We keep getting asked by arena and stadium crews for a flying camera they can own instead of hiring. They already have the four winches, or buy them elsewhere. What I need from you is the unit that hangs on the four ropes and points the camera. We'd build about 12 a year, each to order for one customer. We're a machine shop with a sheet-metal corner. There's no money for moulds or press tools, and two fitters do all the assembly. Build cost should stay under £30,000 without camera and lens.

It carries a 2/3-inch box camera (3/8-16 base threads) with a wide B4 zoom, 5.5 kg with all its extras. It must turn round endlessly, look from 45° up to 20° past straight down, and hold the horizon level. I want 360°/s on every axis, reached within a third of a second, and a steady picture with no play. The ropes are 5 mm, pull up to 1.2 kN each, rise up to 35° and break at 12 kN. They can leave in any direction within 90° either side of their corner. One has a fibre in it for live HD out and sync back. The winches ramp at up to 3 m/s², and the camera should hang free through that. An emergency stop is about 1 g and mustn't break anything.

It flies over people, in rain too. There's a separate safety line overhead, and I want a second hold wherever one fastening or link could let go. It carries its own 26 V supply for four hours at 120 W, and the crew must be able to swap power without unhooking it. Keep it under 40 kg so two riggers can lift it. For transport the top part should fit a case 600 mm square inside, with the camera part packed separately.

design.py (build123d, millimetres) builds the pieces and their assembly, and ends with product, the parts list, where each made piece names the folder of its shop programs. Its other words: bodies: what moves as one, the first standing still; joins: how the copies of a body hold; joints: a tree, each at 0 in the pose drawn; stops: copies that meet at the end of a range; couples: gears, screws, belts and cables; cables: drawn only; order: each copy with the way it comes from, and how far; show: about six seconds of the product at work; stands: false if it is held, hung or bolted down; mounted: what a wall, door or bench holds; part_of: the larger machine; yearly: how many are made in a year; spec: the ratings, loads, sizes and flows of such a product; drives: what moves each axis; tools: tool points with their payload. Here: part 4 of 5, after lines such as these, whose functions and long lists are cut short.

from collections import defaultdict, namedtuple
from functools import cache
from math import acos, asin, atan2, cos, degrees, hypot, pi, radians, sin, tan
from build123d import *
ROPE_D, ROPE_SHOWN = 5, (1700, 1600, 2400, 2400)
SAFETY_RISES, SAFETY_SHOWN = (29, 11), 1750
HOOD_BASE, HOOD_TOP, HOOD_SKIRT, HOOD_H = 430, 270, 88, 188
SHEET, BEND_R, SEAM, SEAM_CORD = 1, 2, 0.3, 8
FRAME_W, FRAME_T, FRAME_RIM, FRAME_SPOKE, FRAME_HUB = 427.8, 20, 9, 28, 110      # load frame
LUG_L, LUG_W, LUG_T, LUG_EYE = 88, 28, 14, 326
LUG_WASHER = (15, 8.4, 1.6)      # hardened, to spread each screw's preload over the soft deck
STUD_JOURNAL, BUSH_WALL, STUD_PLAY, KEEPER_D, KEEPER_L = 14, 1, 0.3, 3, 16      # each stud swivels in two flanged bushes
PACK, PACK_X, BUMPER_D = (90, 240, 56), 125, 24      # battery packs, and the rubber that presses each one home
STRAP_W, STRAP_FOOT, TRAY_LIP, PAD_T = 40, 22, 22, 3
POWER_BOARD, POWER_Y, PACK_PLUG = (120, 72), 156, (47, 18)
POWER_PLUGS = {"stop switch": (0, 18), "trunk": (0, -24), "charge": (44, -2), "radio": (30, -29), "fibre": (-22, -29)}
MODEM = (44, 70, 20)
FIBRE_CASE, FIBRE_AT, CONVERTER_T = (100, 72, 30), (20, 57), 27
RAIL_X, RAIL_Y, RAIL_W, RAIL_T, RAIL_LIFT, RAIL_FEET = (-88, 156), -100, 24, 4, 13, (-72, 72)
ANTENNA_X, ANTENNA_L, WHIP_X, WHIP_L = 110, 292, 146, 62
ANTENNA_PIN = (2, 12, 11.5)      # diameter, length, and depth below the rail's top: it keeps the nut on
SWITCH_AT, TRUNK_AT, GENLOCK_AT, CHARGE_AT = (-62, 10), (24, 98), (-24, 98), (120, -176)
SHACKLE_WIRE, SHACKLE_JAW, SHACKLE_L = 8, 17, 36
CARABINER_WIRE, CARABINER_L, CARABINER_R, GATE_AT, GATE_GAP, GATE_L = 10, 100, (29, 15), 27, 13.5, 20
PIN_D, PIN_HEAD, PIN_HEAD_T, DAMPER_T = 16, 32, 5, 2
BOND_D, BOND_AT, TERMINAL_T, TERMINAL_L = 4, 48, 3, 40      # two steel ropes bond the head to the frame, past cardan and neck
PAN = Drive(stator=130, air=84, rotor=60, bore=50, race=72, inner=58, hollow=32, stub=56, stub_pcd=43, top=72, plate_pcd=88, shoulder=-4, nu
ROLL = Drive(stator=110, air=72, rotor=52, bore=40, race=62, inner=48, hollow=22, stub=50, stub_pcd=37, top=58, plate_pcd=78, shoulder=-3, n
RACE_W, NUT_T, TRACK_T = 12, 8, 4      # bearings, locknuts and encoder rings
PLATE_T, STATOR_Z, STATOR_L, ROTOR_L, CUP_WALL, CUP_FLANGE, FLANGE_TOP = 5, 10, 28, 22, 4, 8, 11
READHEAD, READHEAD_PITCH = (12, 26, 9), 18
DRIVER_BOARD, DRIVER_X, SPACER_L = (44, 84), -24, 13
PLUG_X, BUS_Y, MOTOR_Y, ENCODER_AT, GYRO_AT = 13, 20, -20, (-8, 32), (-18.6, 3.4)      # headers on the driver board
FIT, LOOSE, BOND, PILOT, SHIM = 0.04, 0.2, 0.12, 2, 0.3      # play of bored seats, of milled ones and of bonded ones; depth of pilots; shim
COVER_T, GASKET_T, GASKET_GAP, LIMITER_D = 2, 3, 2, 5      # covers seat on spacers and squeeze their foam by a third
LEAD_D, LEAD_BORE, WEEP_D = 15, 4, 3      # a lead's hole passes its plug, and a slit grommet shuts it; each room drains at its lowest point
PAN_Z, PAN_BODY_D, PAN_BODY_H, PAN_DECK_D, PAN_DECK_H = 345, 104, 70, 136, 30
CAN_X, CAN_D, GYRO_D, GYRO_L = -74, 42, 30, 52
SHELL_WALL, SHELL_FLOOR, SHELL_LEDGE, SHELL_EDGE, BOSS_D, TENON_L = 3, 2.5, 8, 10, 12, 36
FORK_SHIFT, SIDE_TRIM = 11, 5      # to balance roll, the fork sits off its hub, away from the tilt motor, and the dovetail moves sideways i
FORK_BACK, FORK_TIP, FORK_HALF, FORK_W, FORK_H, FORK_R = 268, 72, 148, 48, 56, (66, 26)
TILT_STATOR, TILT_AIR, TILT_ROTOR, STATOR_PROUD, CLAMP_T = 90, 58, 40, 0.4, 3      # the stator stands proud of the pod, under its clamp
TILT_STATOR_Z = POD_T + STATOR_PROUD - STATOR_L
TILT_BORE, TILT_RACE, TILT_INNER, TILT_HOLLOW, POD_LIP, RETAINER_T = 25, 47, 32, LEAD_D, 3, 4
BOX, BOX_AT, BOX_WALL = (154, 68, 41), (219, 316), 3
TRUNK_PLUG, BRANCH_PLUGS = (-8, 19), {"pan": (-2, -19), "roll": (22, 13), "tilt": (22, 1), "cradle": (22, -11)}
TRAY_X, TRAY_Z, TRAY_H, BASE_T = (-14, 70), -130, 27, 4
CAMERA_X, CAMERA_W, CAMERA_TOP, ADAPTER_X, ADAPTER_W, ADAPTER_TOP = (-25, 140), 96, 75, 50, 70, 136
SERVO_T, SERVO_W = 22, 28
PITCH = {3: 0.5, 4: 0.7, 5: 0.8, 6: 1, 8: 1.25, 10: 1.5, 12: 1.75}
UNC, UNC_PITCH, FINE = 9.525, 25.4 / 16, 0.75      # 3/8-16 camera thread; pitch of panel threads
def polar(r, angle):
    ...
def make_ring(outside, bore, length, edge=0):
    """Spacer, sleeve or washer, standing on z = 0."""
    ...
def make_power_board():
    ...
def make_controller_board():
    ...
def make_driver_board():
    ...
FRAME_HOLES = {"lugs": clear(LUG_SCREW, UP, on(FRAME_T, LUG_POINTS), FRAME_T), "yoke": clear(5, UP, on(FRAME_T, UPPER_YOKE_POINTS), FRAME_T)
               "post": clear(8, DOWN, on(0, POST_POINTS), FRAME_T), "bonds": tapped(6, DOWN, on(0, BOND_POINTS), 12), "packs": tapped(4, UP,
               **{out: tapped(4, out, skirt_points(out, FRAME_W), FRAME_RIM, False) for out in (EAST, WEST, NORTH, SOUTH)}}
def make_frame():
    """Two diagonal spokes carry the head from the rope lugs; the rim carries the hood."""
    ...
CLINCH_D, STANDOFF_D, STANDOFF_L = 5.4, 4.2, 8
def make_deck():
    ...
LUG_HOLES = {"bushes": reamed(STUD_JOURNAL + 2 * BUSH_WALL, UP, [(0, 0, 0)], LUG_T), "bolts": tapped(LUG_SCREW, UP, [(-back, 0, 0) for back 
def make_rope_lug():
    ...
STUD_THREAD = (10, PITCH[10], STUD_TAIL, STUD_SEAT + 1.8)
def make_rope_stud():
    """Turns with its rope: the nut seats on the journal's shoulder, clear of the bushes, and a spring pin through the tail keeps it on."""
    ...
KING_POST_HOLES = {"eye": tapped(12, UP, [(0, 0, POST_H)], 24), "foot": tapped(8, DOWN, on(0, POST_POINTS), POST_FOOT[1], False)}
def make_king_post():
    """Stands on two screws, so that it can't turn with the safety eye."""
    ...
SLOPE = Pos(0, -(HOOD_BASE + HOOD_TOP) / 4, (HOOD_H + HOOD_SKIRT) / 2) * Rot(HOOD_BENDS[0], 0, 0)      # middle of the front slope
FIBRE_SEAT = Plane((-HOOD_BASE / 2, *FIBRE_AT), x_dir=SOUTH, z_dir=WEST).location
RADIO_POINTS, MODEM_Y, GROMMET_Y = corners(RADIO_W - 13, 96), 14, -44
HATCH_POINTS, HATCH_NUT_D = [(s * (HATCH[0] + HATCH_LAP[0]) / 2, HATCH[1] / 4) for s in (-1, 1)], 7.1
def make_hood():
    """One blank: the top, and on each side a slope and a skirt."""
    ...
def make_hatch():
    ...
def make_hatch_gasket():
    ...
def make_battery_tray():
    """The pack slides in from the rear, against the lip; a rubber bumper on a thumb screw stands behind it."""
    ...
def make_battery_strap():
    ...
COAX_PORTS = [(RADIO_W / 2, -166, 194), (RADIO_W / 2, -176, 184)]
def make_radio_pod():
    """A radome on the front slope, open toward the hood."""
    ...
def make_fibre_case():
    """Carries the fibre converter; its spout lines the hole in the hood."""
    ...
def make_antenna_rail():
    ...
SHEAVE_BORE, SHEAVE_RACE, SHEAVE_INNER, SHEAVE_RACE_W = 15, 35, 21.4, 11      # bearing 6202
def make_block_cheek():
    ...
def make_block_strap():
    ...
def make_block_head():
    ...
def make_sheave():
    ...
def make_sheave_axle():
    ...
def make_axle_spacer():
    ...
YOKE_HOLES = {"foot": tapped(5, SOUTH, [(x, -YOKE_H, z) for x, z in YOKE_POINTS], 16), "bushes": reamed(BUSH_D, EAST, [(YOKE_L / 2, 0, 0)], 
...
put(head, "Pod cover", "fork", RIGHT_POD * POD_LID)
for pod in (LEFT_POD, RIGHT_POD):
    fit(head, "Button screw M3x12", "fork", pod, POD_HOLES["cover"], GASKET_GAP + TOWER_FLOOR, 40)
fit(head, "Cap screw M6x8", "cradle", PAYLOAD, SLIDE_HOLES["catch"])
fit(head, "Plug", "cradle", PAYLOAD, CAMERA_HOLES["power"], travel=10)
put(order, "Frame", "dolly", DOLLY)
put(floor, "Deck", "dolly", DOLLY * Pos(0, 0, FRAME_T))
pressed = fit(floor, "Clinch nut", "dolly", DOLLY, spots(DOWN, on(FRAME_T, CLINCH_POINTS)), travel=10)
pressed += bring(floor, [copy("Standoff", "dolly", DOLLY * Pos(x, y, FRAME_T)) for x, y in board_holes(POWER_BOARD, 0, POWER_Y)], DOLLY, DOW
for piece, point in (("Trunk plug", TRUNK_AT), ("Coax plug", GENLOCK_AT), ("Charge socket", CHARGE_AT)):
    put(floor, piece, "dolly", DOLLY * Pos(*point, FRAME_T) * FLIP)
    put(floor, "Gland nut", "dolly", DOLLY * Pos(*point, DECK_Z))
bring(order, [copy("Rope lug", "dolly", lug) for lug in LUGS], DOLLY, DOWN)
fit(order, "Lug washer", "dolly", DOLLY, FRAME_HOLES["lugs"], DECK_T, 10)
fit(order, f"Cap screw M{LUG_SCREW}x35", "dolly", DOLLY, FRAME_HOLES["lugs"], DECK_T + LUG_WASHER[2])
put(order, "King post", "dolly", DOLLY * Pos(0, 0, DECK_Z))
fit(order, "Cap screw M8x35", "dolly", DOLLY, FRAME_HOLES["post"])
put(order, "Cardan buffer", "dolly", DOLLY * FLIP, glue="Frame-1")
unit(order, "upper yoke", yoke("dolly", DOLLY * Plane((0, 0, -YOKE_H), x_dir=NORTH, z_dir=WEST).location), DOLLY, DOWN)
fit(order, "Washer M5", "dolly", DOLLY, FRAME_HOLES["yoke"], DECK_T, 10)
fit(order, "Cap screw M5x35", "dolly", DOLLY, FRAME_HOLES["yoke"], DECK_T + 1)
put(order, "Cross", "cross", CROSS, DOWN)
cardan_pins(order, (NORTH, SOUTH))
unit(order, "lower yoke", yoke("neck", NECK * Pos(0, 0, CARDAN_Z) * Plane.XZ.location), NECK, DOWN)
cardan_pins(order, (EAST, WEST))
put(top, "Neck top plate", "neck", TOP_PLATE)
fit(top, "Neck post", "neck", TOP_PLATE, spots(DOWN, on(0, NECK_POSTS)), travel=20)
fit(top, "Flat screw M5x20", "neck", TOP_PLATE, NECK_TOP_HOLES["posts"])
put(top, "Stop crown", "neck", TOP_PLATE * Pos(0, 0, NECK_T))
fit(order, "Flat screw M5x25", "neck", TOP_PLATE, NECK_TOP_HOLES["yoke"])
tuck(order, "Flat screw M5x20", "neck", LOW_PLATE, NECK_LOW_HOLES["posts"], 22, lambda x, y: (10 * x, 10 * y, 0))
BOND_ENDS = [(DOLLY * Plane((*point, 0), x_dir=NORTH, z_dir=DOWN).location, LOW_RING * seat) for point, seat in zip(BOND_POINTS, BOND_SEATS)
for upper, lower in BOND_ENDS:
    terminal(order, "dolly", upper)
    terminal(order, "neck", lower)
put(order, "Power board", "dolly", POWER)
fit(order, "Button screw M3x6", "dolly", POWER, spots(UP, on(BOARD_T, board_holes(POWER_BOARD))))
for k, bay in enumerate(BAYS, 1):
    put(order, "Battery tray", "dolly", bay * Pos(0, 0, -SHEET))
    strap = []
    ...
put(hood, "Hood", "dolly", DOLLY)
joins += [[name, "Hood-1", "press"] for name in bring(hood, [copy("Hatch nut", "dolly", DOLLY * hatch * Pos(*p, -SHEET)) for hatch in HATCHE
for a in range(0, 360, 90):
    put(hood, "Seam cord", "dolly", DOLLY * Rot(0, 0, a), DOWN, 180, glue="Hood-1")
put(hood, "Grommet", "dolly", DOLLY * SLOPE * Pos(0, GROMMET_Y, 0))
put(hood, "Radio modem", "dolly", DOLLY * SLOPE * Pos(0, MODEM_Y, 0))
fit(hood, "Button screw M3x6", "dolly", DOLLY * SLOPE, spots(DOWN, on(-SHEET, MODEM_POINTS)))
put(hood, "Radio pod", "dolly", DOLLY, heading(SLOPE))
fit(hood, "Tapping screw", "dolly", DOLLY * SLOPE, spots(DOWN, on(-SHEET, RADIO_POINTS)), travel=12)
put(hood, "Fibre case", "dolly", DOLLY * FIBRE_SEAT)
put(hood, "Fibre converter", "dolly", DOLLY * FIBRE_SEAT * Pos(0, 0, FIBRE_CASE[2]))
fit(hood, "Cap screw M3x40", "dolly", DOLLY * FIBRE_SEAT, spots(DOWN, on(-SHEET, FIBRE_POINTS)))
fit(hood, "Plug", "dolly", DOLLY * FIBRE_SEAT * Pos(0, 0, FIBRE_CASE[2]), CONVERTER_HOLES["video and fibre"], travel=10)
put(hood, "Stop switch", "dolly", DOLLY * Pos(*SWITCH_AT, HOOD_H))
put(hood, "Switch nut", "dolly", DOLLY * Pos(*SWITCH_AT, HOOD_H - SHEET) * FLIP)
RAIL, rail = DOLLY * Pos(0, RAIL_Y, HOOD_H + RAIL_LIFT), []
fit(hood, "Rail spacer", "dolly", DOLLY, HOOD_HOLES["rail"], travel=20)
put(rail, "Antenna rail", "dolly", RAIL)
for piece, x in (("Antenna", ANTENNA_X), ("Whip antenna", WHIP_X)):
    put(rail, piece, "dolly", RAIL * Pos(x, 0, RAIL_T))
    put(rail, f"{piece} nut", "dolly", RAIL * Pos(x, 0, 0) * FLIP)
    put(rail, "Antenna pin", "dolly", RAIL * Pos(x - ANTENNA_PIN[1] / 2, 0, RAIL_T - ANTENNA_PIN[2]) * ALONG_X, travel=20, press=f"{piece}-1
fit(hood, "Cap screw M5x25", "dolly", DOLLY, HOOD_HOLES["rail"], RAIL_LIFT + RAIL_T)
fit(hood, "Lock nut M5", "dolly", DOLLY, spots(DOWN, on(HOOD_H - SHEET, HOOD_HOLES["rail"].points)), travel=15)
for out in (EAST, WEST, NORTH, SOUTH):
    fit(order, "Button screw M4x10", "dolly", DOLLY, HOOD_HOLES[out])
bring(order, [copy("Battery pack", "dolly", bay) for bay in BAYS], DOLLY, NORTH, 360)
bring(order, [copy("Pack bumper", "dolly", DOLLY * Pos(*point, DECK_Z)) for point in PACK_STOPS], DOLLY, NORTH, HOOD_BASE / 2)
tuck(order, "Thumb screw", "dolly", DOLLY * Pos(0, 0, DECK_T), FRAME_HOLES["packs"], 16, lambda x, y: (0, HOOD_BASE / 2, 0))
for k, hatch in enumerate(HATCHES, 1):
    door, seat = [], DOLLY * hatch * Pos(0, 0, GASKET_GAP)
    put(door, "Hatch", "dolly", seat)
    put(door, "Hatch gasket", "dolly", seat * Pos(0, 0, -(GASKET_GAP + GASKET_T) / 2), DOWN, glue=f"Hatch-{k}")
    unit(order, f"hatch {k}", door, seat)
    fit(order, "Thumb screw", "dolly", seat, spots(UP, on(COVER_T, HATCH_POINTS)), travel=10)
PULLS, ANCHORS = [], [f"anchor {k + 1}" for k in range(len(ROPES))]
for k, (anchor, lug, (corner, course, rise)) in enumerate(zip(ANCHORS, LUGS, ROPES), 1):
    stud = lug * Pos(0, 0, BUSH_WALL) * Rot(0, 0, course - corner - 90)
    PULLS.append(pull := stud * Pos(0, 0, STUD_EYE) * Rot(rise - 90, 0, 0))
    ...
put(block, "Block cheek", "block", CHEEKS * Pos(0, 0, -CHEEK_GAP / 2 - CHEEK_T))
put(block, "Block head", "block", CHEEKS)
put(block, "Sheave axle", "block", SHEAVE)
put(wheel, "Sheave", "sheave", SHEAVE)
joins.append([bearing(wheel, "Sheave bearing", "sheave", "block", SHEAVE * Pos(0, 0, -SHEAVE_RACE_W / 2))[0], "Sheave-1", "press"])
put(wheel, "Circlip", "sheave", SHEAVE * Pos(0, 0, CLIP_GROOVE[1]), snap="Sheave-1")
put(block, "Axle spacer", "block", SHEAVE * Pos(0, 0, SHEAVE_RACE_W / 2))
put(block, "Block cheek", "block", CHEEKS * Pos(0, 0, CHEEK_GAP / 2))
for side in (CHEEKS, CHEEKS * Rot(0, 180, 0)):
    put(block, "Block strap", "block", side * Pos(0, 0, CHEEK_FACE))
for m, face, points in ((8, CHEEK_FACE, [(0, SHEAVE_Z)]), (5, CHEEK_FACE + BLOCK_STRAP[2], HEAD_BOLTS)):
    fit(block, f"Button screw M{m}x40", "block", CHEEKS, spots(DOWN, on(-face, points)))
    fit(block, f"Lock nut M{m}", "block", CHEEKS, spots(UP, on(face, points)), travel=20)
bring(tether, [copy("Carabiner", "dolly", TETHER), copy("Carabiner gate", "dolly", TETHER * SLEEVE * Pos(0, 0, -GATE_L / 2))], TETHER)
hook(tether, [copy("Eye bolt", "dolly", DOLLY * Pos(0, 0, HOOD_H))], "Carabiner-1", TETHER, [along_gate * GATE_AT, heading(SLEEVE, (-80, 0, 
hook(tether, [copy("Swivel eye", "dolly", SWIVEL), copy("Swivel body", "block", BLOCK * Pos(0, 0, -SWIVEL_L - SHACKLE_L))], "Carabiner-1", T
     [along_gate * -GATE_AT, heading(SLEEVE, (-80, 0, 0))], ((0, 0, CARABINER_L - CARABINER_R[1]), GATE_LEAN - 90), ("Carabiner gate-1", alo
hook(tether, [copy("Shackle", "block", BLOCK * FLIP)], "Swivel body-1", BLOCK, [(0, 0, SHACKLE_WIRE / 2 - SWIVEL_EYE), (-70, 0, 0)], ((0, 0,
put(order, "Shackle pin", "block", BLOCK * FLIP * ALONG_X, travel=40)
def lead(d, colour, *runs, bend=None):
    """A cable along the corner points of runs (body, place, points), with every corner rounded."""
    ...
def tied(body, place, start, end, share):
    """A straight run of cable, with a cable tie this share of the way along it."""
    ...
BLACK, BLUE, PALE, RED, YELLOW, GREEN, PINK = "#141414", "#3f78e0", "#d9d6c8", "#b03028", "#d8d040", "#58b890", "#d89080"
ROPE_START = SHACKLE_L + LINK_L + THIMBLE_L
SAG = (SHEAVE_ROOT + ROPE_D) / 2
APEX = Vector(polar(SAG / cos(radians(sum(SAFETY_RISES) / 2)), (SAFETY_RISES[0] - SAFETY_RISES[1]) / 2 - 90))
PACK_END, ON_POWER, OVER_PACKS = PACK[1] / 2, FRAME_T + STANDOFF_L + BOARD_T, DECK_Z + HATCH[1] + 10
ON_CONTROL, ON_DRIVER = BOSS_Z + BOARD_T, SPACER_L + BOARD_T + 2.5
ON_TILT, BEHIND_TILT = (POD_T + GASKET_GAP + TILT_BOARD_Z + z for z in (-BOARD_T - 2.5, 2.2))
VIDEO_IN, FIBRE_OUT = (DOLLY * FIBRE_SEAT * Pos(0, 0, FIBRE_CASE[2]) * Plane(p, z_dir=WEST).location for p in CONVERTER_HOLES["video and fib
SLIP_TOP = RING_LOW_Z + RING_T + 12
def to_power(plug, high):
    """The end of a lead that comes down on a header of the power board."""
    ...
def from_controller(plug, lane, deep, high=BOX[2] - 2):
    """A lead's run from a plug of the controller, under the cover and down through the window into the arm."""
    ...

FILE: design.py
# Rails:
#   26 V: two protected 7S packs, each through a 15 A fuse and an ideal diode, so that neither feeds the other; then the stop switch on the hood, which cuts off every load. Each charges through a diode of its own.
#   26 V to the head: a 15 A fuse and a shunt. The power board reports this current and each pack's voltage and temperature over CAN; the controller allows the 23 A of three drives at peak for a second at most.
#   12 V, 2 A: step-down on the power board, on a 2 A fuse ahead of the head's, for the radio modem and the fibre converter.
#   12 V, 0.1 A: regulator on each driver board, for its gate drivers.
#   3.3 V, 1 A: step-down on each board, for logic, current amplifiers, encoders and the pan gyro.
# The trunk (2 x 1.5 mm2 and a CAN pair) runs from its plug in the deck past the cardan to the slip ring, and on to the controller; from there one bus lead, on a slow 5 A fuse, goes to each driver
# (2.5 A rated, 7 A peak) and one to the cradle, whose inertial sensor unit feeds the camera and the three lens servos. Each driver has a motor lead and an encoder lead.
# Video, on coax: camera adapter, controller box, pan deck, slip ring, pale lead, fibre converter; from there as light, on the fibre in the rear left rope.
# Genlock comes back from the converter on the pink coax, through the slip ring's second channel to the camera. Control data go from the converter to the CAN bus, with the radio as a spare.
# There are no brakes: all three axes are balanced; buffers end the travel of roll and tilt, and two transport pins lock them.
cables = [
    *[lead(ROPE_D, PALE, (anchor, pull, [(0, 0, ROPE_START), (0, 0, shown)])) for anchor, pull, shown in zip(ANCHORS, PULLS, ROPE_SHOWN)],
    # safety line, under the sheave
    lead(ROPE_D, PALE, ("block", SHEAVE, [APEX + polar(SAFETY_SHOWN, SAFETY_RISES[0]), APEX, APEX + polar(SAFETY_SHOWN, 180 - SAFETY_RISES[1])]), bend=SAG),
    # packs, charge socket, stop switch, radio and fibre converter to the power board
    *[lead(6, RED, ("dolly", DOLLY, [(s * PACK_X, PACK_END, 68), (s * PACK_X, POWER_Y + PACK_PLUG[1], 68), *to_power((s * PACK_PLUG[0], PACK_PLUG[1]), 68)])) for s in (-1, 1)],
    lead(4, RED, ("dolly", DOLLY, [(*CHARGE_AT, FRAME_T + SOCKET_L), (*CHARGE_AT, 62), (50, -140, 62), *to_power(POWER_PLUGS["charge"], 62)])),
    lead(6, RED, ("dolly", DOLLY, [(*SWITCH_AT, HOOD_H - 44), (*SWITCH_AT, 110), *to_power(POWER_PLUGS["stop switch"], 100)])),
    lead(4, BLACK, ("dolly", DOLLY * SLOPE, [(0, MODEM_Y - MODEM[1] / 2, 16), (0, GROMMET_Y, 16), (0, GROMMET_Y, -30)]), ("dolly", DOLLY, [(30, -60, 86), *to_power(POWER_PLUGS["radio"], 86)])),
    lead(4, BLACK, ("dolly", DOLLY * FIBRE_SEAT, [(-3, 0, FIBRE_CASE[2]), (-3, 0, -24), (-3, OVER_PACKS - FIBRE_AT[1], -24)]), ("dolly", DOLLY, to_power(POWER_PLUGS["fibre"], OVER_PACKS))),
    # antennas to the modem
    *[lead(3, PALE, ("dolly", RAIL, [(x, -r, RAIL_T + 7), (x, -out, RAIL_T + 7)]), ("dolly", DOLLY, [(60, port[1], port[2]), (22, port[1], port[2])]),
           ("dolly", DOLLY * SLOPE, [(8, y, MODEM[2])])) for x, r, out, port, y in ((ANTENNA_X, 8.5, 24, COAX_PORTS[0], 44), (WHIP_X, 5.5, 34, COAX_PORTS[1], 32))],
    # trunk: to its socket in the deck, and from its plug past the cardan to the slip ring
    lead(6, BLACK, ("dolly", DOLLY, [(*TRUNK_AT, FRAME_T + SOCKET_L), (*TRUNK_AT, 70), *to_power(POWER_PLUGS["trunk"], 70)])),
    lead(6, BLACK, ("dolly", DOLLY, [(*TRUNK_AT, FRAME_T - DECK_PLUG_L), (*TRUNK_AT, -50)]),
         ("neck", NECK, [(70, 56, 590), (62, -4, 545)]), tied("neck", NECK, (88, 0, 480), (98, 0, 372), 0.12), ("neck", NECK, [(150, 0, 450), (96, -30, 482), (46, -19, 466), (0, 0, 466), (0, 0, SLIP_TOP)]), bend=21),
    # video, from the slip ring round a slack loop to the converter; and the fibre, from the converter into the rope's eye
    lead(3.5, PALE, ("neck", NECK, [(-7, 3, SLIP_TOP), (-7, 3, 472), (-60, 34, 478), (-142, 104, 452)]),
         ("dolly", DOLLY, [(-214, 180, -180), (-246, 190, -40)]), ("dolly", VIDEO_IN, [(0, 0, 100), (0, 0, PLUG_L)]), bend=100),
    lead(3, PALE, ("dolly", FIBRE_OUT, [(0, 0, PLUG_L), (0, 0, 70)]), ("dolly", DOLLY, [(-226, 130, 0), (-222, 200, 70)]), (ANCHORS[1], PULLS[1], [(0, -24, 50), (0, -20, 100), (0, -5, ROPE_START - 10)]), bend=30),
    # genlock: from the converter to its socket in the deck, and from its plug to the slip ring
    lead(3, PINK, ("dolly", DOLLY * FIBRE_SEAT, [(3, 0, FIBRE_CASE[2]), (3, 0, -24), (3, OVER_PACKS - FIBRE_AT[1], -24)]), ("dolly", DOLLY, [(*GENLOCK_AT, OVER_PACKS), (*GENLOCK_AT, FRAME_T + SOCKET_L)])),
    lead(3, PINK, ("dolly", DOLLY, [(*GENLOCK_AT, FRAME_T - DECK_PLUG_L), (*GENLOCK_AT, -44), (-62, 66, -70)]),
         ("neck", NECK, [(-92, 0, 556), (-132, -10, 478), (-40, -17, 462), (-7, -3, 456), (-7, -3, SLIP_TOP)]), bend=30),
    # steel bonds from the frame to the low ring, slack for the cardan's whole swing; and the swivel's lanyard
    *[lead(BOND_D, BLACK, ("dolly", upper, [(TERMINAL_L, 0, BOND_D), (TERMINAL_L + 36, 0, BOND_D)]), ("neck", NECK, [(s * 44 + 14, s * 5 + 117, 540), (s * 56, 22, 520)]),
           ("neck", lower, [(TERMINAL_L + 24, 0, BOND_D), (TERMINAL_L, 0, BOND_D)]), bend=24) for s, (upper, lower) in zip((-1, 1), BOND_ENDS)],
    lead(2, PALE, ("dolly", TETHER, [(-9, 0, CARABINER_L + 26), (-50, 0, 90), (-112, 0, 46), (-84, 0, 20), (-30, 14, 34), (-5, 6, 8)]), bend=20),
    # slip ring to controller and to the deck's sockets, down the torque tube
    lead(5, BLACK, from_controller(TRUNK_PLUG, (-38, 4), 38, BOX[2] - 0.8), ("arm", PAN_AT, [(55, 4.5, -37), (55, 4.5, -96), (6, 3, -96), (3, 0, SLIP_END)])),
    *[lead(3, BLUE, ("arm", PAN_AT, [(-3, -3 * s, SLIP_END), (-6, -6 * s, -84), (-48, -20 * s, -84)]), ("arm", PAN_AT * port, [(0, 0, -4)])) for s, port in zip((1, -1), DECK_PORTS)],
    # pan: bus, motor, encoder and gyro
    lead(4, BLACK, from_controller(BRANCH_PLUGS["pan"], (-38, -4), 39), ("arm", PAN_AT, [(55, -4.5, -45), (55, -4.5, -91), (30, -20, -91), (-3, -20, PAN.sensor_z - ON_DRIVER)])),
    lead(4, RED, ("arm", PAN_AT, [(PAN.lead_x, 0, STATOR_Z), (PAN.lead_x, 0, -10), (47, 0, -40), (47, 0, -88), (24, 20, -90), (-3, 20, PAN.sensor_z - ON_DRIVER)])),
    lead(2, PALE, ("arm", PAN_AT, [(CAN_X, 0, CAN_FLOOR - PAN_BODY_H), (CAN_X, 0, PAN.sensor_z - ON_DRIVER), (-45, -GYRO_AT[1], PAN.sensor_z - ON_DRIVER)])),
    *[lead(2, PALE, ("arm", place * Pos(readhead_x(track_d(drive)), 0, drive.sensor_z), [(0, -13, -5), (0, -18, -5), (0, -24, 2 - SPACER_L), (0, 2.5 - ENCODER_AT[1], 2 - SPACER_L)])) for place, drive in ((PAN_AT, PAN), (ROLL_AT, ROLL))],
    # roll: bus and motor
    lead(4, BLACK, from_controller(BRANCH_PLUGS["roll"], (-28, 6), 22), ("arm", HEAD, [(226, -13, 310), (377, -13, 159), (377, -13, 56)]),
         ("arm", ROLL_AT, [(26, -20, ROLL.sensor_z - ON_DRIVER), (-3, -20, ROLL.sensor_z - ON_DRIVER)])),
    lead(4, RED, ("arm", ROLL_AT, [(ROLL.lead_x, 0, STATOR_Z), (ROLL.lead_x, 0, -44), (26, 20, -47), (-3, 20, ROLL.sensor_z - ON_DRIVER)])),
    # tilt: bus through the roll shaft and the left prong, motor and encoder
    lead(4, BLACK, from_controller(BRANCH_PLUGS["tilt"], (-27, 0), 31), ("arm", HEAD, [(231, -4, 304), (378, -4, 157), (380, -4, 56), (388, -4, 30), (388, -4, 4), (355, -4, 4)]),
         ("fork", FORK, [(FORK_BACK, -4 - FORK_SHIFT, 0), (231, -4 - FORK_SHIFT, 0), (231, -88, 0), (209, -110, 0), (146, -110, 0), (122, -FORK_MID, 0)]),
         ("fork", LEFT_POD, [(56, 0, POD_TENON_Z), (56, 4, 68), (34, 16, 70), (32, 44, ON_TILT), (8, 44, ON_TILT), (8, 21, ON_TILT)]), bend=12),
    lead(3.5, RED, ("fork", LEFT_POD, [(-6, 37, TILT_STATOR_Z + STATOR_L), (-6, 37, ON_TILT), (-24, 31, ON_TILT), (-32, 21, ON_TILT)])),
    lead(2, PALE, ("fork", LEFT_POD, [(-33, -13, 26), (-28, -26, 26), (0, -39, 26), (28, -26, 26), (38, -10, 24), (54, -10, 24), (54, -10, BEHIND_TILT), (34, 8, BEHIND_TILT), (4, 8, BEHIND_TILT),
                                      (4, ENCODER_AT[0], BEHIND_TILT), (TILT_BOARD_X + ENCODER_AT[1] - 2.5, ENCODER_AT[0], BEHIND_TILT)])),

    # cradle: through the roll shaft, the right prong and the tilt stub to the inertial sensor unit, and on to camera and servos
    lead(4, BLACK, from_controller(BRANCH_PLUGS["cradle"], (-29, -6), 39), ("arm", HEAD, [(231, 4, 304), (378, 4, 157), (380, 4, 56), (388, 4, 30), (388, 4, 4), (355, 4, 4)]),
         ("fork", FORK, [(FORK_BACK, 4 - FORK_SHIFT, 0), (231, 4 - FORK_SHIFT, 0), (231, 88, 0), (209, 110, 0), (146, 110, 0), (122, FORK_MID, 0), (56, FORK_MID, 0), (30, 150, 0), (0, 140, 0), (0, 112, 0)]),
         ("cradle", CRADLE, [(0, 80, 0), (0, 50, 0)]), ("cradle", PLATFORM, [(BASE_PORTS[0][0], 58, -62), (*BASE_PORTS[0], -84), (*BASE_PORTS[0], -119), (BASE_PORTS[0][0], IMU_SIZE[1] / 2, -119)])),
    lead(4, BLACK, ("cradle", PAYLOAD * Pos(*CAMERA_PORT), [(0, PLUG_L, 0), (0, PLUG_L + 22, 0), (-50, 12, 10)]),
         ("cradle", PLATFORM, [(BASE_PORTS[1][0], 58, -58), (*BASE_PORTS[1], -84), (*BASE_PORTS[1], -119), (BASE_PORTS[1][0], IMU_SIZE[1] / 2, -119)])),
    *[lead(4, colour, ("cradle", servo, [(0, -17 - PLUG_L, -SERVO_T / 2), (0, -50, -SERVO_T / 2)]), ("cradle", PLATFORM, [(-100, y, -drop), (-66, y, -drop), (-54, y, TRAY_Z + 14), (TRAY_X[0] - PLUG_L, y, TRAY_Z + 14)]))
      for servo, colour, y, drop in zip(SERVOS, (GREEN, YELLOW, YELLOW), (-38, 38, 0), (190, 206, 216))],
    *[lead(3, BLACK, ("cradle", PLATFORM, [(x + 4, y, z), *([(TRAY_MID - 14, y, z), (TRAY_MID - 14, IMU_SIZE[1] / 2 * y / abs(y), z)] if y else [(TRAY_MID - IMU_SIZE[0] / 2, y, z)])])) for x, y, z in TRAY_HOLES["lens"].points],
    # the lens's steel lanyard
    lead(3, PALE, ("cradle", LANYARD, [(TERMINAL_L, 0, BOND_D), (TERMINAL_L + 10, 0, BOND_D)]), ("cradle", PAYLOAD, [(-130, 12, 54), (-214, 10, 54), (-222, 10, 40.5)])),
    # video, outside: the loop to the camera has slack for full roll and tilt together
    lead(6, BLUE, ("arm", BOX_LID, [(*LID_PORT, COVER_T + PLUG_L), (*LID_PORT, 50)]), ("arm", HEAD, [(130, -168, 180)]), tied("arm", HEAD, (36, -204, 120), (-66, -168, 142), 0.35),
         ("cradle", PAYLOAD, [(52, -74, 170), (106, 34, 144), (126, 116, 92), (VIDEO_OUT[0], 96, VIDEO_OUT[2]), (VIDEO_OUT[0], VIDEO_OUT[1] + PLUG_L, VIDEO_OUT[2])]), bend=60),
    lead(4, PALE, ("arm", PAN_AT * DECK_PORTS[1], [(0, 0, PLUG_L), (0, 0, PLUG_L + 18)]), ("arm", HEAD, [(-68, 80, 170), (76, 160, 160), (76, 164, 124), (-44, 100, 90)]),
         ("cradle", PAYLOAD, [(*GENLOCK_IN[:2], CAMERA_TOP + PLUG_L + 36), (*GENLOCK_IN[:2], CAMERA_TOP + PLUG_L)]), bend=20),
    lead(6, BLUE, ("arm", BOX_SEAT, [(TOP_PORTS[0][0], BOX[1] / 2 + PLUG_L, PORT_Z), (TOP_PORTS[0][0], 74, PORT_Z)]),
         ("arm", PAN_AT, [(72, -68, 22), (28, -88, -22), (-58, -100, -87)]), ("arm", PAN_AT * DECK_PORTS[0], [(0, 0, PLUG_L + 22), (0, 0, PLUG_L)]), bend=19),
    lead(3, BLUE, ("arm", BOX_SEAT, [(TOP_PORTS[0][0], BOX[1] / 2 - 4, PORT_Z), (TOP_PORTS[0][0], LID_PORT[1], PORT_Z), (*LID_PORT, 22), (*LID_PORT, BOX[2])])),
    lead(4, BLACK, ("arm", BOX_SEAT, [(56, 52, PORT_Z), (56, 71, PORT_Z), (116, 44, PORT_Z), (156, -14, PORT_Z), (BOX[0] / 2 + PLUG_L, -14, PORT_Z)])),
    lead(4, BLACK, ("arm", BOX_SEAT, [(14, 52, PORT_Z), (14, 66, PORT_Z), (60, 62, 8), (106, 46, 10), (134, 14, PORT_Z), (BOX[0] / 2 + PLUG_L, 14, PORT_Z)])),
]

# ================================================================ pieces
ALUMINIUM, STRONG, SHEET_ALUMINIUM, STAINLESS, RUBBER, NITRILE = "aluminium 6061-T6", "aluminium 7075-T6", "aluminium 5052-H32", "stainless steel 303", "rubber EPDM", "rubber NBR"
GLOSS, SLATE, DARK = "#17171c paint", "#3a414d paint", "#202126 plastic"


def thread(male, d, pitch, z0, z1):
    return {"male": male, "d": d, "pitch": pitch, "from": [0, 0, z0], "to": [0, 0, z1]}


def threads(holes, more):
    found = [{"male": False, "d": h.d, "pitch": h.pitch, "from": list(p), "to": list(Vector(p) - Vector(h.out) * h.depth)} for h in holes.values() if h.kind == "tap" for p in h.points]
    return {"threads": found + list(more)} if found or more else {}


def made(material, finish, *more, holes={}):
    return {"material": material, "finish": finish, **threads(holes, more)}


def bought(name, material, finish, grams, *more, holes={}):
    return {"bought": name, "material": material, "finish": finish, "grams": grams, **threads(holes, more)}


def pair(fixed, moving, name, finishes, grams, material="steel"):
    return {piece: bought(name, material, finish, mass) for piece, finish, mass in zip((fixed, moving), finishes, grams)}


pieces = {
    "Frame": made(STRONG, SLATE, holes=FRAME_HOLES),
    "Deck": made(SHEET_ALUMINIUM, SLATE),
    "Hood": made(SHEET_ALUMINIUM, SLATE),
    "Hatch": made(SHEET_ALUMINIUM, SLATE),
    "Hatch gasket": made("foam", "black rubber"),
    "Rope lug": made(STRONG, SLATE, holes=LUG_HOLES),
    "Rope stud": made("alloy steel 42CrMo4", "zinc steel", thread(True, *STUD_THREAD)),
    "King post": made(STRONG, "aluminium", holes=KING_POST_HOLES),
    "Battery tray": made(SHEET_ALUMINIUM, "aluminium"),
    "Battery strap": made(SHEET_ALUMINIUM, "aluminium"),
    "Radio pod": made("PA12", "#262c3a paint"),
    "Fibre case": made("PA12", SLATE),
    "Antenna rail": made(ALUMINIUM, "aluminium"),
    "Power board": made("FR4", "green plastic"),
    "Block cheek": made(STRONG, "aluminium"),
    "Block strap": made(ALUMINIUM, "aluminium"),
    "Block head": made(STRONG, GLOSS),
    "Sheave": made(ALUMINIUM, "aluminium"),
    "Sheave axle": made(STAINLESS, "stainless steel"),
    "Axle spacer": made(STAINLESS, "stainless steel"),
    "Stop crown": made(STRONG, GLOSS),
    "Cardan buffer": made(NITRILE, "black rubber"),
    "Yoke": made(STRONG, GLOSS, holes=YOKE_HOLES),
    "Cross": made(STRONG, GLOSS, holes=CROSS_HOLES),
    "Cardan pin": made(STAINLESS, "stainless steel", thread(True, *PIN_THREAD)),
    "Damping washer": made(RUBBER, "black rubber"),
    "Neck top plate": made(ALUMINIUM, GLOSS),
    "Neck low plate": made(ALUMINIUM, GLOSS),
    "Neck post": made(STRONG, "aluminium", holes=NECK_POST_HOLES),
    "Cage post": made(STRONG, "aluminium", holes=CAGE_POST_HOLES),
    "Top ring": made(ALUMINIUM, "aluminium"),
    "Low ring": made(ALUMINIUM, "aluminium", holes=LOW_RING_HOLES),
    "Pan body": made(ALUMINIUM, GLOSS, holes=PAN_BODY_HOLES),
    "Pan plate": made(ALUMINIUM, GLOSS, holes=plate_holes(PAN)),
    "Pan cup": made(ALUMINIUM, GLOSS),
    "Pan shaft": made(STRONG, GLOSS, thread(True, *shaft_thread(PAN)), holes=PAN_SHAFT_HOLES),
    "Outer spacer": made(ALUMINIUM, "aluminium"),
    "Inner spacer": made(ALUMINIUM, "aluminium"),
    "Pan deck": made(ALUMINIUM, GLOSS, holes=PAN_DECK_HOLES),
    "Pan cover": made(SHEET_ALUMINIUM, GLOSS, holes=PAN_COVER_HOLES),
    "Pan gasket": made("foam", "black rubber"),
    "Gyro can": made(ALUMINIUM, "#2c2d34 paint"),
    "Can gasket": made("foam", "black rubber"),
    "Arm left": made(ALUMINIUM, GLOSS, holes=ARM_LEFT_HOLES),
    "Arm right": made(ALUMINIUM, GLOSS),
    "Controller box": made(ALUMINIUM, "#2c2d34 paint", holes=BOX_HOLES),
    "Controller cover": made(SHEET_ALUMINIUM, "#2c2d34 paint", holes=LID_HOLES),
    "Controller gasket": made("foam", "black rubber"),
    "Controller board": made("FR4", "green plastic"),
    "Driver board": made("FR4", "green plastic"),
    "Roll body": made(ALUMINIUM, GLOSS, holes=ROLL_BODY_HOLES),
    "Roll plate": made(ALUMINIUM, GLOSS, holes=plate_holes(ROLL)),
    "Roll cup": made(ALUMINIUM, GLOSS, holes=ROLL_CUP_HOLES),
    "Roll shaft": made(STRONG, "aluminium", thread(True, *shaft_thread(ROLL)), holes=ROLL_SHAFT_HOLES),
    "Roll cover": made(SHEET_ALUMINIUM, GLOSS),
    "Roll gasket": made("foam", "black rubber"),
    "Buffer": made(NITRILE, "black rubber"),
    "Fork hub": made(ALUMINIUM, GLOSS, holes=HUB_HOLES),
    "Fork half": made(ALUMINIUM, GLOSS, holes=FORK_HOLES),
    "Pod": made(ALUMINIUM, GLOSS, holes=POD_HOLES),
    "Pod cover": made("PA12", GLOSS),
    "Pod gasket": made("foam", "black rubber"),
    "Bearing retainer": made(ALUMINIUM, "aluminium", holes=RETAINER_HOLES),
    "Stator clamp": made("stainless steel 304", "stainless steel"),
    "Tilt shaft": made(STRONG, "aluminium", thread(True, *TILT_THREAD)),
    "Tilt stub": made(STRONG, "aluminium", thread(True, *TILT_THREAD)),
    "Cradle left": made(ALUMINIUM, GLOSS),
    "Cradle right": made(ALUMINIUM, GLOSS, holes=SIDE_RIGHT_HOLES),
    "Cradle tray": made(ALUMINIUM, GLOSS, holes=TRAY_HOLES),
    "Dovetail base": made(ALUMINIUM, GLOSS, holes=BASE_HOLES),
    "Dovetail jaw": made(ALUMINIUM, "aluminium"),
    "Camera slide": made(ALUMINIUM, GLOSS, holes=SLIDE_HOLES),
    "Rod bridge": made(ALUMINIUM, GLOSS, holes=BRIDGE_HOLES),
    "Torque tube": made("PA12", "white plastic"),
}
for piece, facts in pieces.items():
    facts["folder"] = piece.lower().replace(" ", "_")

LENS_NAME, SERVO_NAME = "2/3 inch B4 wide zoom lens 14 x 4.5", "lens servo 24 V 6 W, 0.5 N m, with 15 mm rod clamp and gear of module 0.8"
pieces |= {
    **pair("Pan stator", "Pan rotor", "frameless torque motor 130 x 28, 24 V, 5 N m rated, 14 N m at 7 A peak", ("copper", "steel"), (900, 300)),
    **pair("Roll stator", "Roll rotor", "frameless torque motor 110 x 28, 24 V, 3.5 N m rated, 10 N m at 7 A peak", ("copper", "steel"), (650, 220)),
    **pair("Tilt stator", "Tilt rotor", "frameless torque motor 90 x 28, 24 V, 2.2 N m rated, 6.5 N m at 7 A peak", ("copper", "steel"), (440, 160)),
    **pair("Pan bearing outer", "Pan bearing inner", "sealed angular-contact ball bearing 71910, 50 x 72 x 12", ("steel", "steel"), (80, 50)),
    **pair("Roll bearing outer", "Roll bearing inner", "sealed angular-contact ball bearing 71908, 40 x 62 x 12", ("steel", "steel"), (68, 42)),
    **pair("Slip ring", "Slip ring rotor", "sealed capsule slip ring 25 mm, 2 x 15 A (30 A for a short time), 8 signals and two 3G-SDI coax channels, with two flats on its rotor", ("aluminium", "black plastic"), (70, 20), "aluminium"),
    **pair("Swivel eye", "Swivel body", "ball-bearing rope swivel 23 kN", (GLOSS, "#e8862a paint"), (30, 45), "aluminium"),
    **{f"{name} bearing {ring}": {"bought": f"BEARING {size}"} for name, size in (("Tilt", 6005), ("Sheave", 6202)) for ring in ("outer", "inner")},      # 2RS, sealed on both sides
    "Pan locknut": bought("slim self-locking shaft nut with face holes M50x1.5", "steel", "blackened steel", 58, thread(False, PAN.bore, 1.5, 0, NUT_T)),
    "Roll locknut": bought("slim self-locking shaft nut with face holes M40x1.5", "steel", "blackened steel", 48, thread(False, ROLL.bore, 1.5, 0, NUT_T)),
    "Tilt locknut": bought("slim self-locking shaft nut with face holes M25x1.5", "steel", "blackened steel", 30, thread(False, TILT_BORE, 1.5, 0, NUT_T)),
    "Pan encoder ring": bought("absolute magnetic scale ring 34 x 64 x 4 with six screw holes", "stainless steel", "steel", 66),
    "Roll encoder ring": bought("absolute magnetic scale ring 24 x 54 x 4 with six screw holes", "stainless steel", "steel", 52),
    "Pan V ring": bought("V-ring seal V-55A", NITRILE, "black rubber", 5),
    "Roll V ring": bought("V-ring seal V-50A", NITRILE, "black rubber", 5),
    "Encoder ring": bought("absolute magnetic scale ring 34 x 54 x 4", "stainless steel", "steel", 36),
    "Encoder readhead": bought("absolute encoder readhead, 19 bit SPI, 3.3 V 0.4 W", "PBT", "black plastic", 5),
    "Pan gyro": bought("fibre-optic rate gyro sensor 30 x 52, 3.3 V 1 W", "aluminium", "aluminium", 45, holes=GYRO_HOLES),
    "Inertial sensor": bought("six-axis inertial sensor with CAN and power hub, 24 V 2 W", "aluminium", "aluminium", 55, holes=IMU_HOLES),
    "Battery pack": bought("lithium-ion battery pack 7S4P 26 V 11.6 Ah 300 Wh with protection circuit and thermistor", "ABS", DARK, 1600),
    "Radio modem": bought("radio modem 2.4 GHz with CAN, 12 V 4 W", "aluminium", "aluminium", 80, holes=MODEM_HOLES),
    "Fibre converter": bought("3G-SDI, genlock and data converter for one fibre, 12 V 5 W", "aluminium", SLATE, 190, holes=CONVERTER_HOLES),
    "Antenna": bought("rod antenna 2.4 GHz 7 dBi on a spring, with bulkhead base and drilled tail", "ABS", DARK, 70, thread(True, 10, FINE, 0, -10)),
    "Whip antenna": bought("stub antenna 2.4 GHz with bulkhead base and drilled tail", "ABS", DARK, 10, thread(True, 6, 1, 0, -9)),
    "Stop switch": bought("latching emergency stop switch 22 mm, 32 V 20 A", "PA6", "#5a1414 plastic", 45, thread(True, 22, 1.5, 0, -14)),
    "Switch nut": bought("ring nut M22x1.5", "PA6", "black plastic", 3, thread(False, 22, 1.5, 0, 5)),
    "Charge socket": bought("capped panel socket M12, 32 V 5 A", "brass", "black plastic", 20, thread(True, 12, 1.5, 0, -SOCKET_L)),
    "Trunk plug": bought("keyed four-pole power plug 16 A in its panel socket M12", "brass", "black plastic", 22, thread(True, 12, 1.5, 0, -SOCKET_L)),
    "Coax plug": bought("coax plug 75 ohm in its panel socket M12", "brass", "black plastic", 18, thread(True, 12, 1.5, 0, -SOCKET_L)),
    "Vent plug": bought("drain and breather plug M8x0.75", "brass", "chrome", 6, thread(True, 8, FINE, 0, -4)),
    "Thumb screw": bought("knurled thumb screw DIN 464 M4x8 with locking patch", "stainless steel", "stainless steel", 8, thread(True, 4, PITCH[4], 0, -8)),
    "Padded set screw": bought(f"set screw M4x{GRUB_L} with brass pad", "steel", "blackened steel", 1, thread(True, 4, PITCH[4], 0, -GRUB_L)),
    "Eye terminal": bought("swaged stainless eye terminal for 4 mm wire rope, 10 kN", "stainless steel", "stainless steel", 14),
    "Spring pin": bought(f"spring pin ISO 8752 {KEEPER_D} x {KEEPER_L}", "stainless spring steel 301", "stainless steel", 0.6),
    "Antenna pin": bought(f"spring pin ISO 8752 {ANTENNA_PIN[0]} x {ANTENNA_PIN[1]}", "stainless spring steel 301", "stainless steel", 0.2),
    "Stud bush": bought("flanged plain bush 14 x 16 x 7, PTFE-lined bronze", "phosphor bronze", "brass", 4),
    "Cable tie": bought("cable tie 3.6 wide", "PA6", "#d9d6c8 plastic", 0.3),
    "Window sleeve": bought("push-in rubber sleeve 22 x 26 x 11", RUBBER, "black rubber", 2),
    "Plug": bought("keyed push-pull plug in its panel socket M8x0.75", "brass", "chrome", 8, thread(True, 8, FINE, 0, -4)),
    "Lens plug": bought("keyed lens motor plug M8x0.75 with boot", "brass", f"{YELLOW} plastic", 8, thread(True, 8, FINE, 0, -4)),
    "Grommet": bought("slit rubber grommet 4 x 15 x 1", RUBBER, "black rubber", 2),
    "Lead grommet": bought("slit push-in rubber grommet 4 x 15 x 5", RUBBER, "black rubber", 1.2),
    "Pack bumper": bought("round rubber bumper 24 x 8 x 6", RUBBER, "black rubber", 3),
    "Strap pad": bought("self-adhesive foam pad 70 x 36 x 3", "foam", "black rubber", 1),
    "Rail spacer": bought("round spacer 12 x 5.3 x 13", "aluminium", "aluminium", 3),
    "Board spacer": bought("hexagon spacer M3 x 13, male and female", "brass", "brass", 2, thread(True, 3, 0.5, 0, -4), thread(False, 3, 0.5, SPACER_L, SPACER_L - 7)),
    "Shackle": bought("stainless dee shackle 8 mm, 30 kN", "stainless steel", "stainless steel", 48,
                      {"male": False, "d": 8, "pitch": 1.25, "from": [-SHACKLE_JAW / 2, 0, 0], "to": [-SHACKLE_HALF, 0, 0]}),
    "Shackle pin": bought("shackle screw pin M8", "stainless steel", "stainless steel", 17, thread(True, 8, 1.25, -SHACKLE_JAW / 2 + 2, -SHACKLE_HALF)),
    **pair("Quick link", "Link nut", "stainless quick link 7 mm, 25 kN", ("stainless steel", "stainless steel"), (46, 9), "stainless steel"),
    "Thimble": bought("closed stainless thimble with ferrule, size 5, 20 kN", "stainless steel", "stainless steel", 15),
    "Eye bolt": bought("eye bolt DIN 580 M12", "stainless steel", "stainless steel", 170, thread(True, 12, 1.75, 0, -20)),
    **pair("Carabiner", "Carabiner gate", "pear-shaped carabiner with screw sleeve, 25 kN", ("aluminium", "aluminium"), (72, 10), "aluminium"),
    "Cardan bush": bought("flanged plain bush 16 x 18 x 10", "acetal", "#d8d2b0 plastic", 1),
    "Isolator": bought("rubber isolator bush 17 x 12 x 8", "rubber NR", "black rubber", 3),
    "Isolator sleeve": bought("spacer sleeve 8 x 5.3 x 32", "stainless steel", "stainless steel", 7),
    "Isolator washer": bought("large washer DIN 9021 M5", "stainless steel", "stainless steel", 1.5),
    "Lug washer": bought("hardened washer ISO 7092 M8, 300 HV, zinc flake", "steel", "zinc steel", 1.5),
    "Cover spacer": bought("round spacer 5 x 3.2 x 2", "aluminium", "aluminium", 0.1),
    "Shim": bought("shim ring DIN 988 50 x 62 x 0.3", "steel", "steel", 2.5),
    "Circlip": {**bought("circlip DIN 472 35 x 1.5", "stainless spring steel 301", "stainless steel", 3.5), "flexible": True},
    "Seam cord": bought("closed-cell EPDM foam strip, round 8", "foam", "black rubber", 5),
    "Transport pin": bought("miniature index plunger M10x1 x 17 with rest position, hardened pin 5, stroke 5", "steel", "black plastic", 20, thread(True, 10, 1, 0, -PLUNGER_L)),
    "Rod": bought("15 mm support rod, aluminium, cross-drilled", "aluminium", GLOSS, 23),
    "Key": bought("parallel key DIN 6885 A 4 x 4 x 12", "steel", "steel", 1.4),
    "Camera": bought("2/3 inch HD box camera with B4 mount, 24 V 25 W", "aluminium", "#26272c paint", 1500,
                     {"male": False, "d": MOUNT_D, "pitch": FINE, "from": [CAMERA_X[0], 0, 0], "to": [CAMERA_X[0] + 7, 0, 0]}, holes=CAMERA_HOLES),
    "Camera adapter": bought("camera control and video adapter, docked", "aluminium", "#33363d paint", 380, holes=ADAPTER_HOLES),
    "Camera screw": bought("camera screw 3/8-16 x 1/2", "stainless steel", "stainless steel", 13, thread(True, UNC, UNC_PITCH, 0, -12.7)),
    "Lens": bought(LENS_NAME, "aluminium", "#1d1f23 paint", 1550, thread(True, MOUNT_D, FINE, CAMERA_X[0], CAMERA_X[0] + 6)),
    "Lens ring": bought(LENS_NAME, "aluminium", "#2c2d34 paint", 50),
    "Lens servo": bought(SERVO_NAME, "aluminium", GLOSS, 110, holes=SERVO_HOLES),
    "Servo pinion": bought(SERVO_NAME, "steel", "blackened steel", 20),
    **{piece: {"bought": name} for piece, name in (
        ("Hatch nut", "STANDOFF M4x3"), ("Gland nut", "ISO4035 M12x1.5"), ("Antenna nut", "ISO4035 M10x0.75"), ("Whip antenna nut", "ISO4035 M6"), ("Clinch nut", "CLINCH M4"), ("Standoff", "STANDOFF M3x8"),
        ("Lock nut M5", "ISO7040 M5"), ("Lock nut M8", "ISO7040 M8"), ("Lock nut M10", "ISO7040 M10"), ("Washer M10", "ISO7089 M10"), ("Dowel", "ISO2338 4x12"), ("Washer M5", "ISO7089 M5"),
        ("Pan O ring", "ORING 130x1.5"), ("Roll O ring", "ORING 110x1.5"), ("Tapping screw", "TAPPING 2.9x9.5"))},

    **{piece: {"bought": piece.replace(kind, standard)} for piece in places for kind, standard in SCREW_STANDARDS.items() if piece.startswith(kind)},
}


def all_of(piece, shape):
    return [place * shape for place in places[piece]]


if __name__ == "__main__":
    assembly = Compound(children=[
        *all_of("Frame", make_frame()),  # Frame
        *all_of("Deck", make_deck()),  # Deck
        *all_of("Hood", make_hood()),  # Hood
        *all_of("Hatch", make_hatch()),  # Hatch
        *all_of("Hatch gasket", make_hatch_gasket()),  # Hatch gasket
        *all_of("Rope lug", make_rope_lug()),  # Rope lug
        *all_of("Rope stud", make_rope_stud()),  # Rope stud
        *all_of("King post", make_king_post()),  # King post
        *all_of("Battery tray", make_battery_tray()),  # Battery tray
        *all_of("Battery strap", make_battery_strap()),  # Battery strap
        *all_of("Radio pod", make_radio_pod()),  # Radio pod
        *all_of("Fibre case", make_fibre_case()),  # Fibre case
        *all_of("Antenna rail", make_antenna_rail()),  # Antenna rail
        *all_of("Power board", make_power_board()),  # Power board
        *all_of("Block cheek", make_block_cheek()),  # Block cheek
        *all_of("Block strap", make_block_strap()),  # Block strap
        *all_of("Block head", make_block_head()),  # Block head
        *all_of("Sheave", make_sheave()),  # Sheave
        *all_of("Sheave axle", make_sheave_axle()),  # Sheave axle
        *all_of("Axle spacer", make_axle_spacer()),  # Axle spacer
        *all_of("Stop crown", make_stop_crown()),  # Stop crown
        *all_of("Cardan buffer", make_cardan_buffer()),  # Cardan buffer
        *all_of("Yoke", make_yoke()),  # Yoke
        *all_of("Cross", make_cross()),  # Cross
        *all_of("Cardan pin", make_cardan_pin()),  # Cardan pin
        *all_of("Damping washer", make_damping_washer()),  # Damping washer
        *all_of("Neck top plate", make_neck_top_plate()),  # Neck top plate
        *all_of("Neck low plate", make_neck_low_plate()),  # Neck low plate
        *all_of("Neck post", make_neck_post()),  # Neck post
        *all_of("Cage post", make_cage_post()),  # Cage post
        *all_of("Top ring", make_top_ring()),  # Top ring
        *all_of("Low ring", make_low_ring()),  # Low ring
        *all_of("Pan body", make_pan_body()),  # Pan body
        *all_of("Pan plate", make_pan_plate()),  # Pan plate
        *all_of("Pan cup", make_pan_cup()),  # Pan cup
        *all_of("Pan shaft", make_pan_shaft()),  # Pan shaft
        *all_of("Outer spacer", make_outer_spacer()),  # Outer spacer
        *all_of("Inner spacer", make_inner_spacer()),  # Inner spacer
        *all_of("Pan deck", make_pan_deck()),  # Pan deck
        *all_of("Pan cover", make_pan_cover()),  # Pan cover
        *all_of("Pan gasket", make_pan_gasket()),  # Pan gasket
        *all_of("Gyro can", make_gyro_can()),  # Gyro can
        *all_of("Can gasket", make_can_gasket()),  # Can gasket
        *all_of("Arm left", make_arm_left()),  # Arm left
        *all_of("Arm right", make_arm_right()),  # Arm right
        *all_of("Controller box", make_controller_box()),  # Controller box
        *all_of("Controller cover", make_controller_cover()),  # Controller cover
        *all_of("Controller gasket", make_controller_gasket()),  # Controller gasket
        *all_of("Controller board", make_controller_board()),  # Controller board
        *all_of("Driver board", make_driver_board()),  # Driver board
        *all_of("Roll body", make_roll_body()),  # Roll body
        *all_of("Roll plate", make_roll_plate()),  # Roll plate
        *all_of("Roll cup", make_roll_cup()),  # Roll cup
        *all_of("Roll shaft", make_roll_shaft()),  # Roll shaft
        *all_of("Roll cover", make_roll_cover()),  # Roll cover
        *all_of("Roll gasket", make_roll_gasket()),  # Roll gasket
        *all_of("Buffer", make_buffer()),  # Buffer
        *all_of("Fork hub", make_fork_hub()),  # Fork hub
        *all_of("Fork half", make_fork_half()),  # Fork half
        *all_of("Pod", make_pod()),  # Pod
        *all_of("Pod cover", make_pod_cover()),  # Pod cover
        *all_of("Pod gasket", make_pod_gasket()),  # Pod gasket
        *all_of("Bearing retainer", make_bearing_retainer()),  # Bearing retainer
        *all_of("Stator clamp", make_stator_clamp()),  # Stator clamp
        *all_of("Tilt shaft", make_tilt_shaft()),  # Tilt shaft
        *all_of("Tilt stub", make_tilt_stub()),  # Tilt stub
        *all_of("Cradle left", make_cradle_left()),  # Cradle left
        *all_of("Cradle right", make_cradle_right()),  # Cradle right
        *all_of("Cradle tray", make_cradle_tray()),  # Cradle tray
        *all_of("Dovetail base", make_dovetail_base()),  # Dovetail base
        *all_of("Dovetail jaw", make_dovetail_jaw()),  # Dovetail jaw
        *all_of("Camera slide", make_camera_slide()),  # Camera slide
        *all_of("Rod bridge", make_rod_bridge()),  # Rod bridge
        *all_of("Torque tube", make_torque_tube()),  # Torque tube
        *all_of("Pan stator", make_stator(PAN.stator - BOND, PAN.air)),  # Pan stator
        *all_of("Pan rotor", make_rotor(PAN.air, PAN.rotor)),  # Pan rotor
        *all_of("Roll stator", make_stator(ROLL.stator - BOND, ROLL.air)),  # Roll stator
        *all_of("Roll rotor", make_rotor(ROLL.air, ROLL.rotor)),  # Roll rotor
        *all_of("Tilt stator", make_stator(TILT_STATOR - FIT, TILT_AIR)),  # Tilt stator
        *all_of("Tilt rotor", make_rotor(TILT_AIR, TILT_ROTOR)),  # Tilt rotor
        *all_of("Pan bearing outer", make_outer_ring(PAN.race, PAN.inner)),  # Pan bearing outer
        *all_of("Pan bearing inner", make_inner_ring(PAN.bore, PAN.inner)),  # Pan bearing inner
        *all_of("Roll bearing outer", make_outer_ring(ROLL.race, ROLL.inner)),  # Roll bearing outer
        *all_of("Roll bearing inner", make_inner_ring(ROLL.bore, ROLL.inner)),  # Roll bearing inner
        *all_of("Slip ring", make_slip_ring()),  # Slip ring
        *all_of("Slip ring rotor", make_slip_rotor()),  # Slip ring rotor
        *all_of("Swivel eye", make_swivel_eye()),  # Swivel eye
        *all_of("Swivel body", make_swivel_body()),  # Swivel body
        *all_of("Tilt bearing outer", make_outer_ring(TILT_RACE, TILT_INNER)),  # Tilt bearing outer
        *all_of("Tilt bearing inner", make_inner_ring(TILT_BORE, TILT_INNER)),  # Tilt bearing inner
        *all_of("Sheave bearing outer", make_outer_ring(SHEAVE_RACE, SHEAVE_INNER, SHEAVE_RACE_W)),  # Sheave bearing outer
        *all_of("Sheave bearing inner", make_inner_ring(SHEAVE_BORE, SHEAVE_INNER, SHEAVE_RACE_W)),  # Sheave bearing inner
        *all_of("Pan locknut", make_locknut(PAN.bore)),  # Pan locknut
        *all_of("Roll locknut", make_locknut(ROLL.bore)),  # Roll locknut
        *all_of("Tilt locknut", make_locknut(TILT_BORE)),  # Tilt locknut
        *all_of("Pan encoder ring", make_track(PAN)),  # Pan encoder ring
        *all_of("Roll encoder ring", make_track(ROLL)),  # Roll encoder ring
        *all_of("Pan V ring", make_v_ring(PAN)),  # Pan V ring
        *all_of("Roll V ring", make_v_ring(ROLL)),  # Roll V ring
        *all_of("Encoder ring", make_ring(TILT_TRACK_D, TILT_TRACK, TRACK_T, 0.3)),  # Encoder ring
        *all_of("Encoder readhead", case(READHEAD, READHEAD_HOLES, 1)),  # Encoder readhead
        *all_of("Pan gyro", make_gyro()),  # Pan gyro
        *all_of("Inertial sensor", case(IMU_SIZE, IMU_HOLES)),  # Inertial sensor
        *all_of("Battery pack", case(PACK, {}, 6)),  # Battery pack
        *all_of("Radio modem", case(MODEM, MODEM_HOLES)),  # Radio modem
        *all_of("Fibre converter", case((*FIBRE_CASE[:2], CONVERTER_T), CONVERTER_HOLES, 6)),  # Fibre converter
        *all_of("Antenna", make_antenna()),  # Antenna
        *all_of("Whip antenna", make_whip()),  # Whip antenna
        *all_of("Stop switch", make_stop_switch()),  # Stop switch
        *all_of("Switch nut", make_nut(22, 28, 5)),  # Switch nut
        *all_of("Charge socket", make_charge_socket()),  # Charge socket
        *all_of("Plug", make_plug()),  # Plug
        *all_of("Lens plug", make_plug()),  # Lens plug
        *all_of("Grommet", make_grommet()),  # Grommet
        *all_of("Lead grommet", push_in(LEAD_D, LEAD_BORE, PLATE_T)),  # Lead grommet
        *all_of("Window sleeve", push_in(WINDOW_D, WINDOW_D - 4, BOX_WALL + SHELL_LEDGE)),  # Window sleeve
        *all_of("Pack bumper", make_ring(BUMPER_D, 7.7, 6, 0.5)),  # Pack bumper
        *all_of("Strap pad", case((70, 36, PAD_T), {}, 1)),  # Strap pad
        *all_of("Rail spacer", make_ring(12, 5.3, RAIL_LIFT)),  # Rail spacer
        *all_of("Board spacer", make_board_spacer()),  # Board spacer
        *all_of("Shackle", make_shackle()),  # Shackle
        *all_of("Shackle pin", make_shackle_pin()),  # Shackle pin
        *all_of("Quick link", make_quick_link()),  # Quick link
        *all_of("Link nut", make_link_nut()),  # Link nut
        *all_of("Thimble", make_thimble()),  # Thimble
        *all_of("Eye bolt", make_eye_bolt()),  # Eye bolt
        *all_of("Carabiner", make_carabiner()),  # Carabiner
        *all_of("Carabiner gate", make_ring(16, CARABINER_WIRE, GATE_L)),  # Carabiner gate
        *all_of("Cardan bush", make_bush(PIN_D, 10)),  # Cardan bush
        *all_of("Stud bush", make_bush(STUD_JOURNAL, LUG_T / 2)),  # Stud bush
        *all_of("Isolator", make_isolator()),  # Isolator
        *all_of("Isolator sleeve", make_ring(8, 5.3, SLEEVE_L)),  # Isolator sleeve
        *all_of("Isolator washer", make_ring(15, 5.3, 1.2)),  # Isolator washer
        *all_of("Lug washer", make_ring(*LUG_WASHER)),  # Lug washer
        *all_of("Cover spacer", make_ring(LIMITER_D, 3.2, GASKET_GAP)),  # Cover spacer
        *all_of("Shim", make_ring(ROLL.race - LOOSE, 50, SHIM)),  # Shim
        *all_of("Circlip", make_circlip()),  # Circlip
        *all_of("Seam cord", make_seam_cord()),  # Seam cord
        *all_of("Transport pin", make_transport_pin()),  # Transport pin
        *all_of("Rod", make_rod()),  # Rod
        *all_of("Key", make_key()),  # Key
        *all_of("Camera", make_camera()),  # Camera
        *all_of("Camera adapter", make_camera_adapter()),  # Camera adapter
        *all_of("Camera screw", make_camera_screw()),  # Camera screw
        *all_of("Lens", make_lens()),  # Lens
        *all_of("Lens ring", make_lens_ring()),  # Lens ring
        *all_of("Lens servo", make_lens_servo()),  # Lens servo
        *all_of("Servo pinion", make_servo_pinion()),  # Servo pinion
        *all_of("Trunk plug", make_deck_plug()),  # Trunk plug
        *all_of("Coax plug", make_deck_plug()),  # Coax plug
        *all_of("Vent plug", make_vent_plug()),  # Vent plug
        *all_of("Thumb screw", make_thumb_screw()),  # Thumb screw
        *all_of("Eye terminal", make_terminal()),  # Eye terminal
        *all_of("Spring pin", make_ring(KEEPER_D + 0.04, 1.8, KEEPER_L, 0.2)),  # Spring pin
        *all_of("Antenna pin", make_ring(ANTENNA_PIN[0] + 0.04, 1, ANTENNA_PIN[1], 0.1)),  # Antenna pin
        *all_of("Cable tie", make_cable_tie()),  # Cable tie
        *all_of("Hatch nut", make_ring(HATCH_NUT_D, 4, SHEET + GASKET_GAP)),  # Hatch nut
        *all_of("Gland nut", make_nut(12, 18, 6)),  # Gland nut
        *all_of("Antenna nut", make_nut(10, 16, 5)),  # Antenna nut
        *all_of("Whip antenna nut", make_nut(6, 10, 3)),  # Whip antenna nut
        *all_of("Clinch nut", make_round((4, -0.9), (CLINCH_D, -0.9), (CLINCH_D, 0), (7.9, 0), (7.9, 2), (4, 2))),  # Clinch nut
        *all_of("Standoff", make_ring(STANDOFF_D, 3, STANDOFF_L)),  # Standoff
        *all_of("Lock nut M5", make_nut(5, 8, 4.7, 6.2)),  # Lock nut M5
        *all_of("Lock nut M8", make_nut(8, 13, 6.8, 9.2)),  # Lock nut M8
        *all_of("Lock nut M10", make_nut(10, 16, 8.4, 11.4)),  # Lock nut M10
        *all_of("Washer M10", make_ring(20, 10.5, 2)),  # Washer M10
        *all_of("Dowel", make_dowel(4, 12)),  # Dowel
        *all_of("Washer M5", make_ring(10, 5.3, 1)),  # Washer M5
        *all_of("Pan O ring", make_o_ring(PAN.stator)),  # Pan O ring
        *all_of("Roll O ring", make_o_ring(ROLL.stator)),  # Roll O ring
        *all_of("Tapping screw", make_tapping_screw()),  # Tapping screw
        *all_of("Button screw M3x12", make_screw("Button screw", 3, 12)),  # Button screw M3x12
        *all_of("Flat screw M5x16", make_screw("Flat screw", 5, 16)),  # Flat screw M5x16
        *all_of("Cap screw M3x10", make_screw("Cap screw", 3, 10)),  # Cap screw M3x10
        *all_of("Button screw M3x6", make_screw("Button screw", 3, 6)),  # Button screw M3x6
        *all_of("Button screw M3x10", make_screw("Button screw", 3, 10)),  # Button screw M3x10
        *all_of("Cap screw M6x6", make_screw("Cap screw", 6, 6)),  # Cap screw M6x6
        *all_of("Cap screw M5x40", make_screw("Cap screw", 5, 40)),  # Cap screw M5x40

        *all_of("Button screw M3x8", make_screw("Button screw", 3, 8)),  # Button screw M3x8
        *all_of("Button screw M4x10", make_screw("Button screw", 4, 10)),  # Button screw M4x10
        *all_of("Cap screw M5x25", make_screw("Cap screw", 5, 25)),  # Cap screw M5x25
        *all_of("Cap screw M5x35", make_screw("Cap screw", 5, 35)),  # Cap screw M5x35
        *all_of("Cap screw M5x16", make_screw("Cap screw", 5, 16)),  # Cap screw M5x16
        *all_of("Cap screw M6x8", make_screw("Cap screw", 6, 8)),  # Cap screw M6x8
        *all_of("Flat screw M3x10", make_screw("Flat screw", 3, 10)),  # Flat screw M3x10
        *all_of("Flat screw M4x20", make_screw("Flat screw", 4, 20)),  # Flat screw M4x20
        *all_of("Set screw M4x6", make_screw("Set screw", 4, 6)),  # Set screw M4x6
        *all_of("Flat screw M5x20", make_screw("Flat screw", 5, 20)),  # Flat screw M5x20
        *all_of("Cap screw M5x55", make_screw("Cap screw", 5, 55)),  # Cap screw M5x55
        *all_of("Cap screw M4x40", make_screw("Cap screw", 4, 40)),  # Cap screw M4x40
        *all_of("Cap screw M4x30", make_screw("Cap screw", 4, 30)),  # Cap screw M4x30
        *all_of("Cap screw M8x35", make_screw("Cap screw", 8, 35)),  # Cap screw M8x35
        *all_of("Flat screw M5x25", make_screw("Flat screw", 5, 25)),  # Flat screw M5x25
        *all_of("Button screw M6x12", make_screw("Button screw", 6, 12)),  # Button screw M6x12
        *all_of("Padded set screw", make_screw("Set screw", 4, GRUB_L)),  # Padded set screw
        *all_of("Button screw M4x6", make_screw("Button screw", 4, 6)),  # Button screw M4x6
        *all_of("Cap screw M3x40", make_screw("Cap screw", 3, 40)),  # Cap screw M3x40
        *all_of("Button screw M8x40", make_screw("Button screw", 8, 40)),  # Button screw M8x40
        *all_of("Button screw M5x40", make_screw("Button screw", 5, 40)),  # Button screw M5x40
    ])
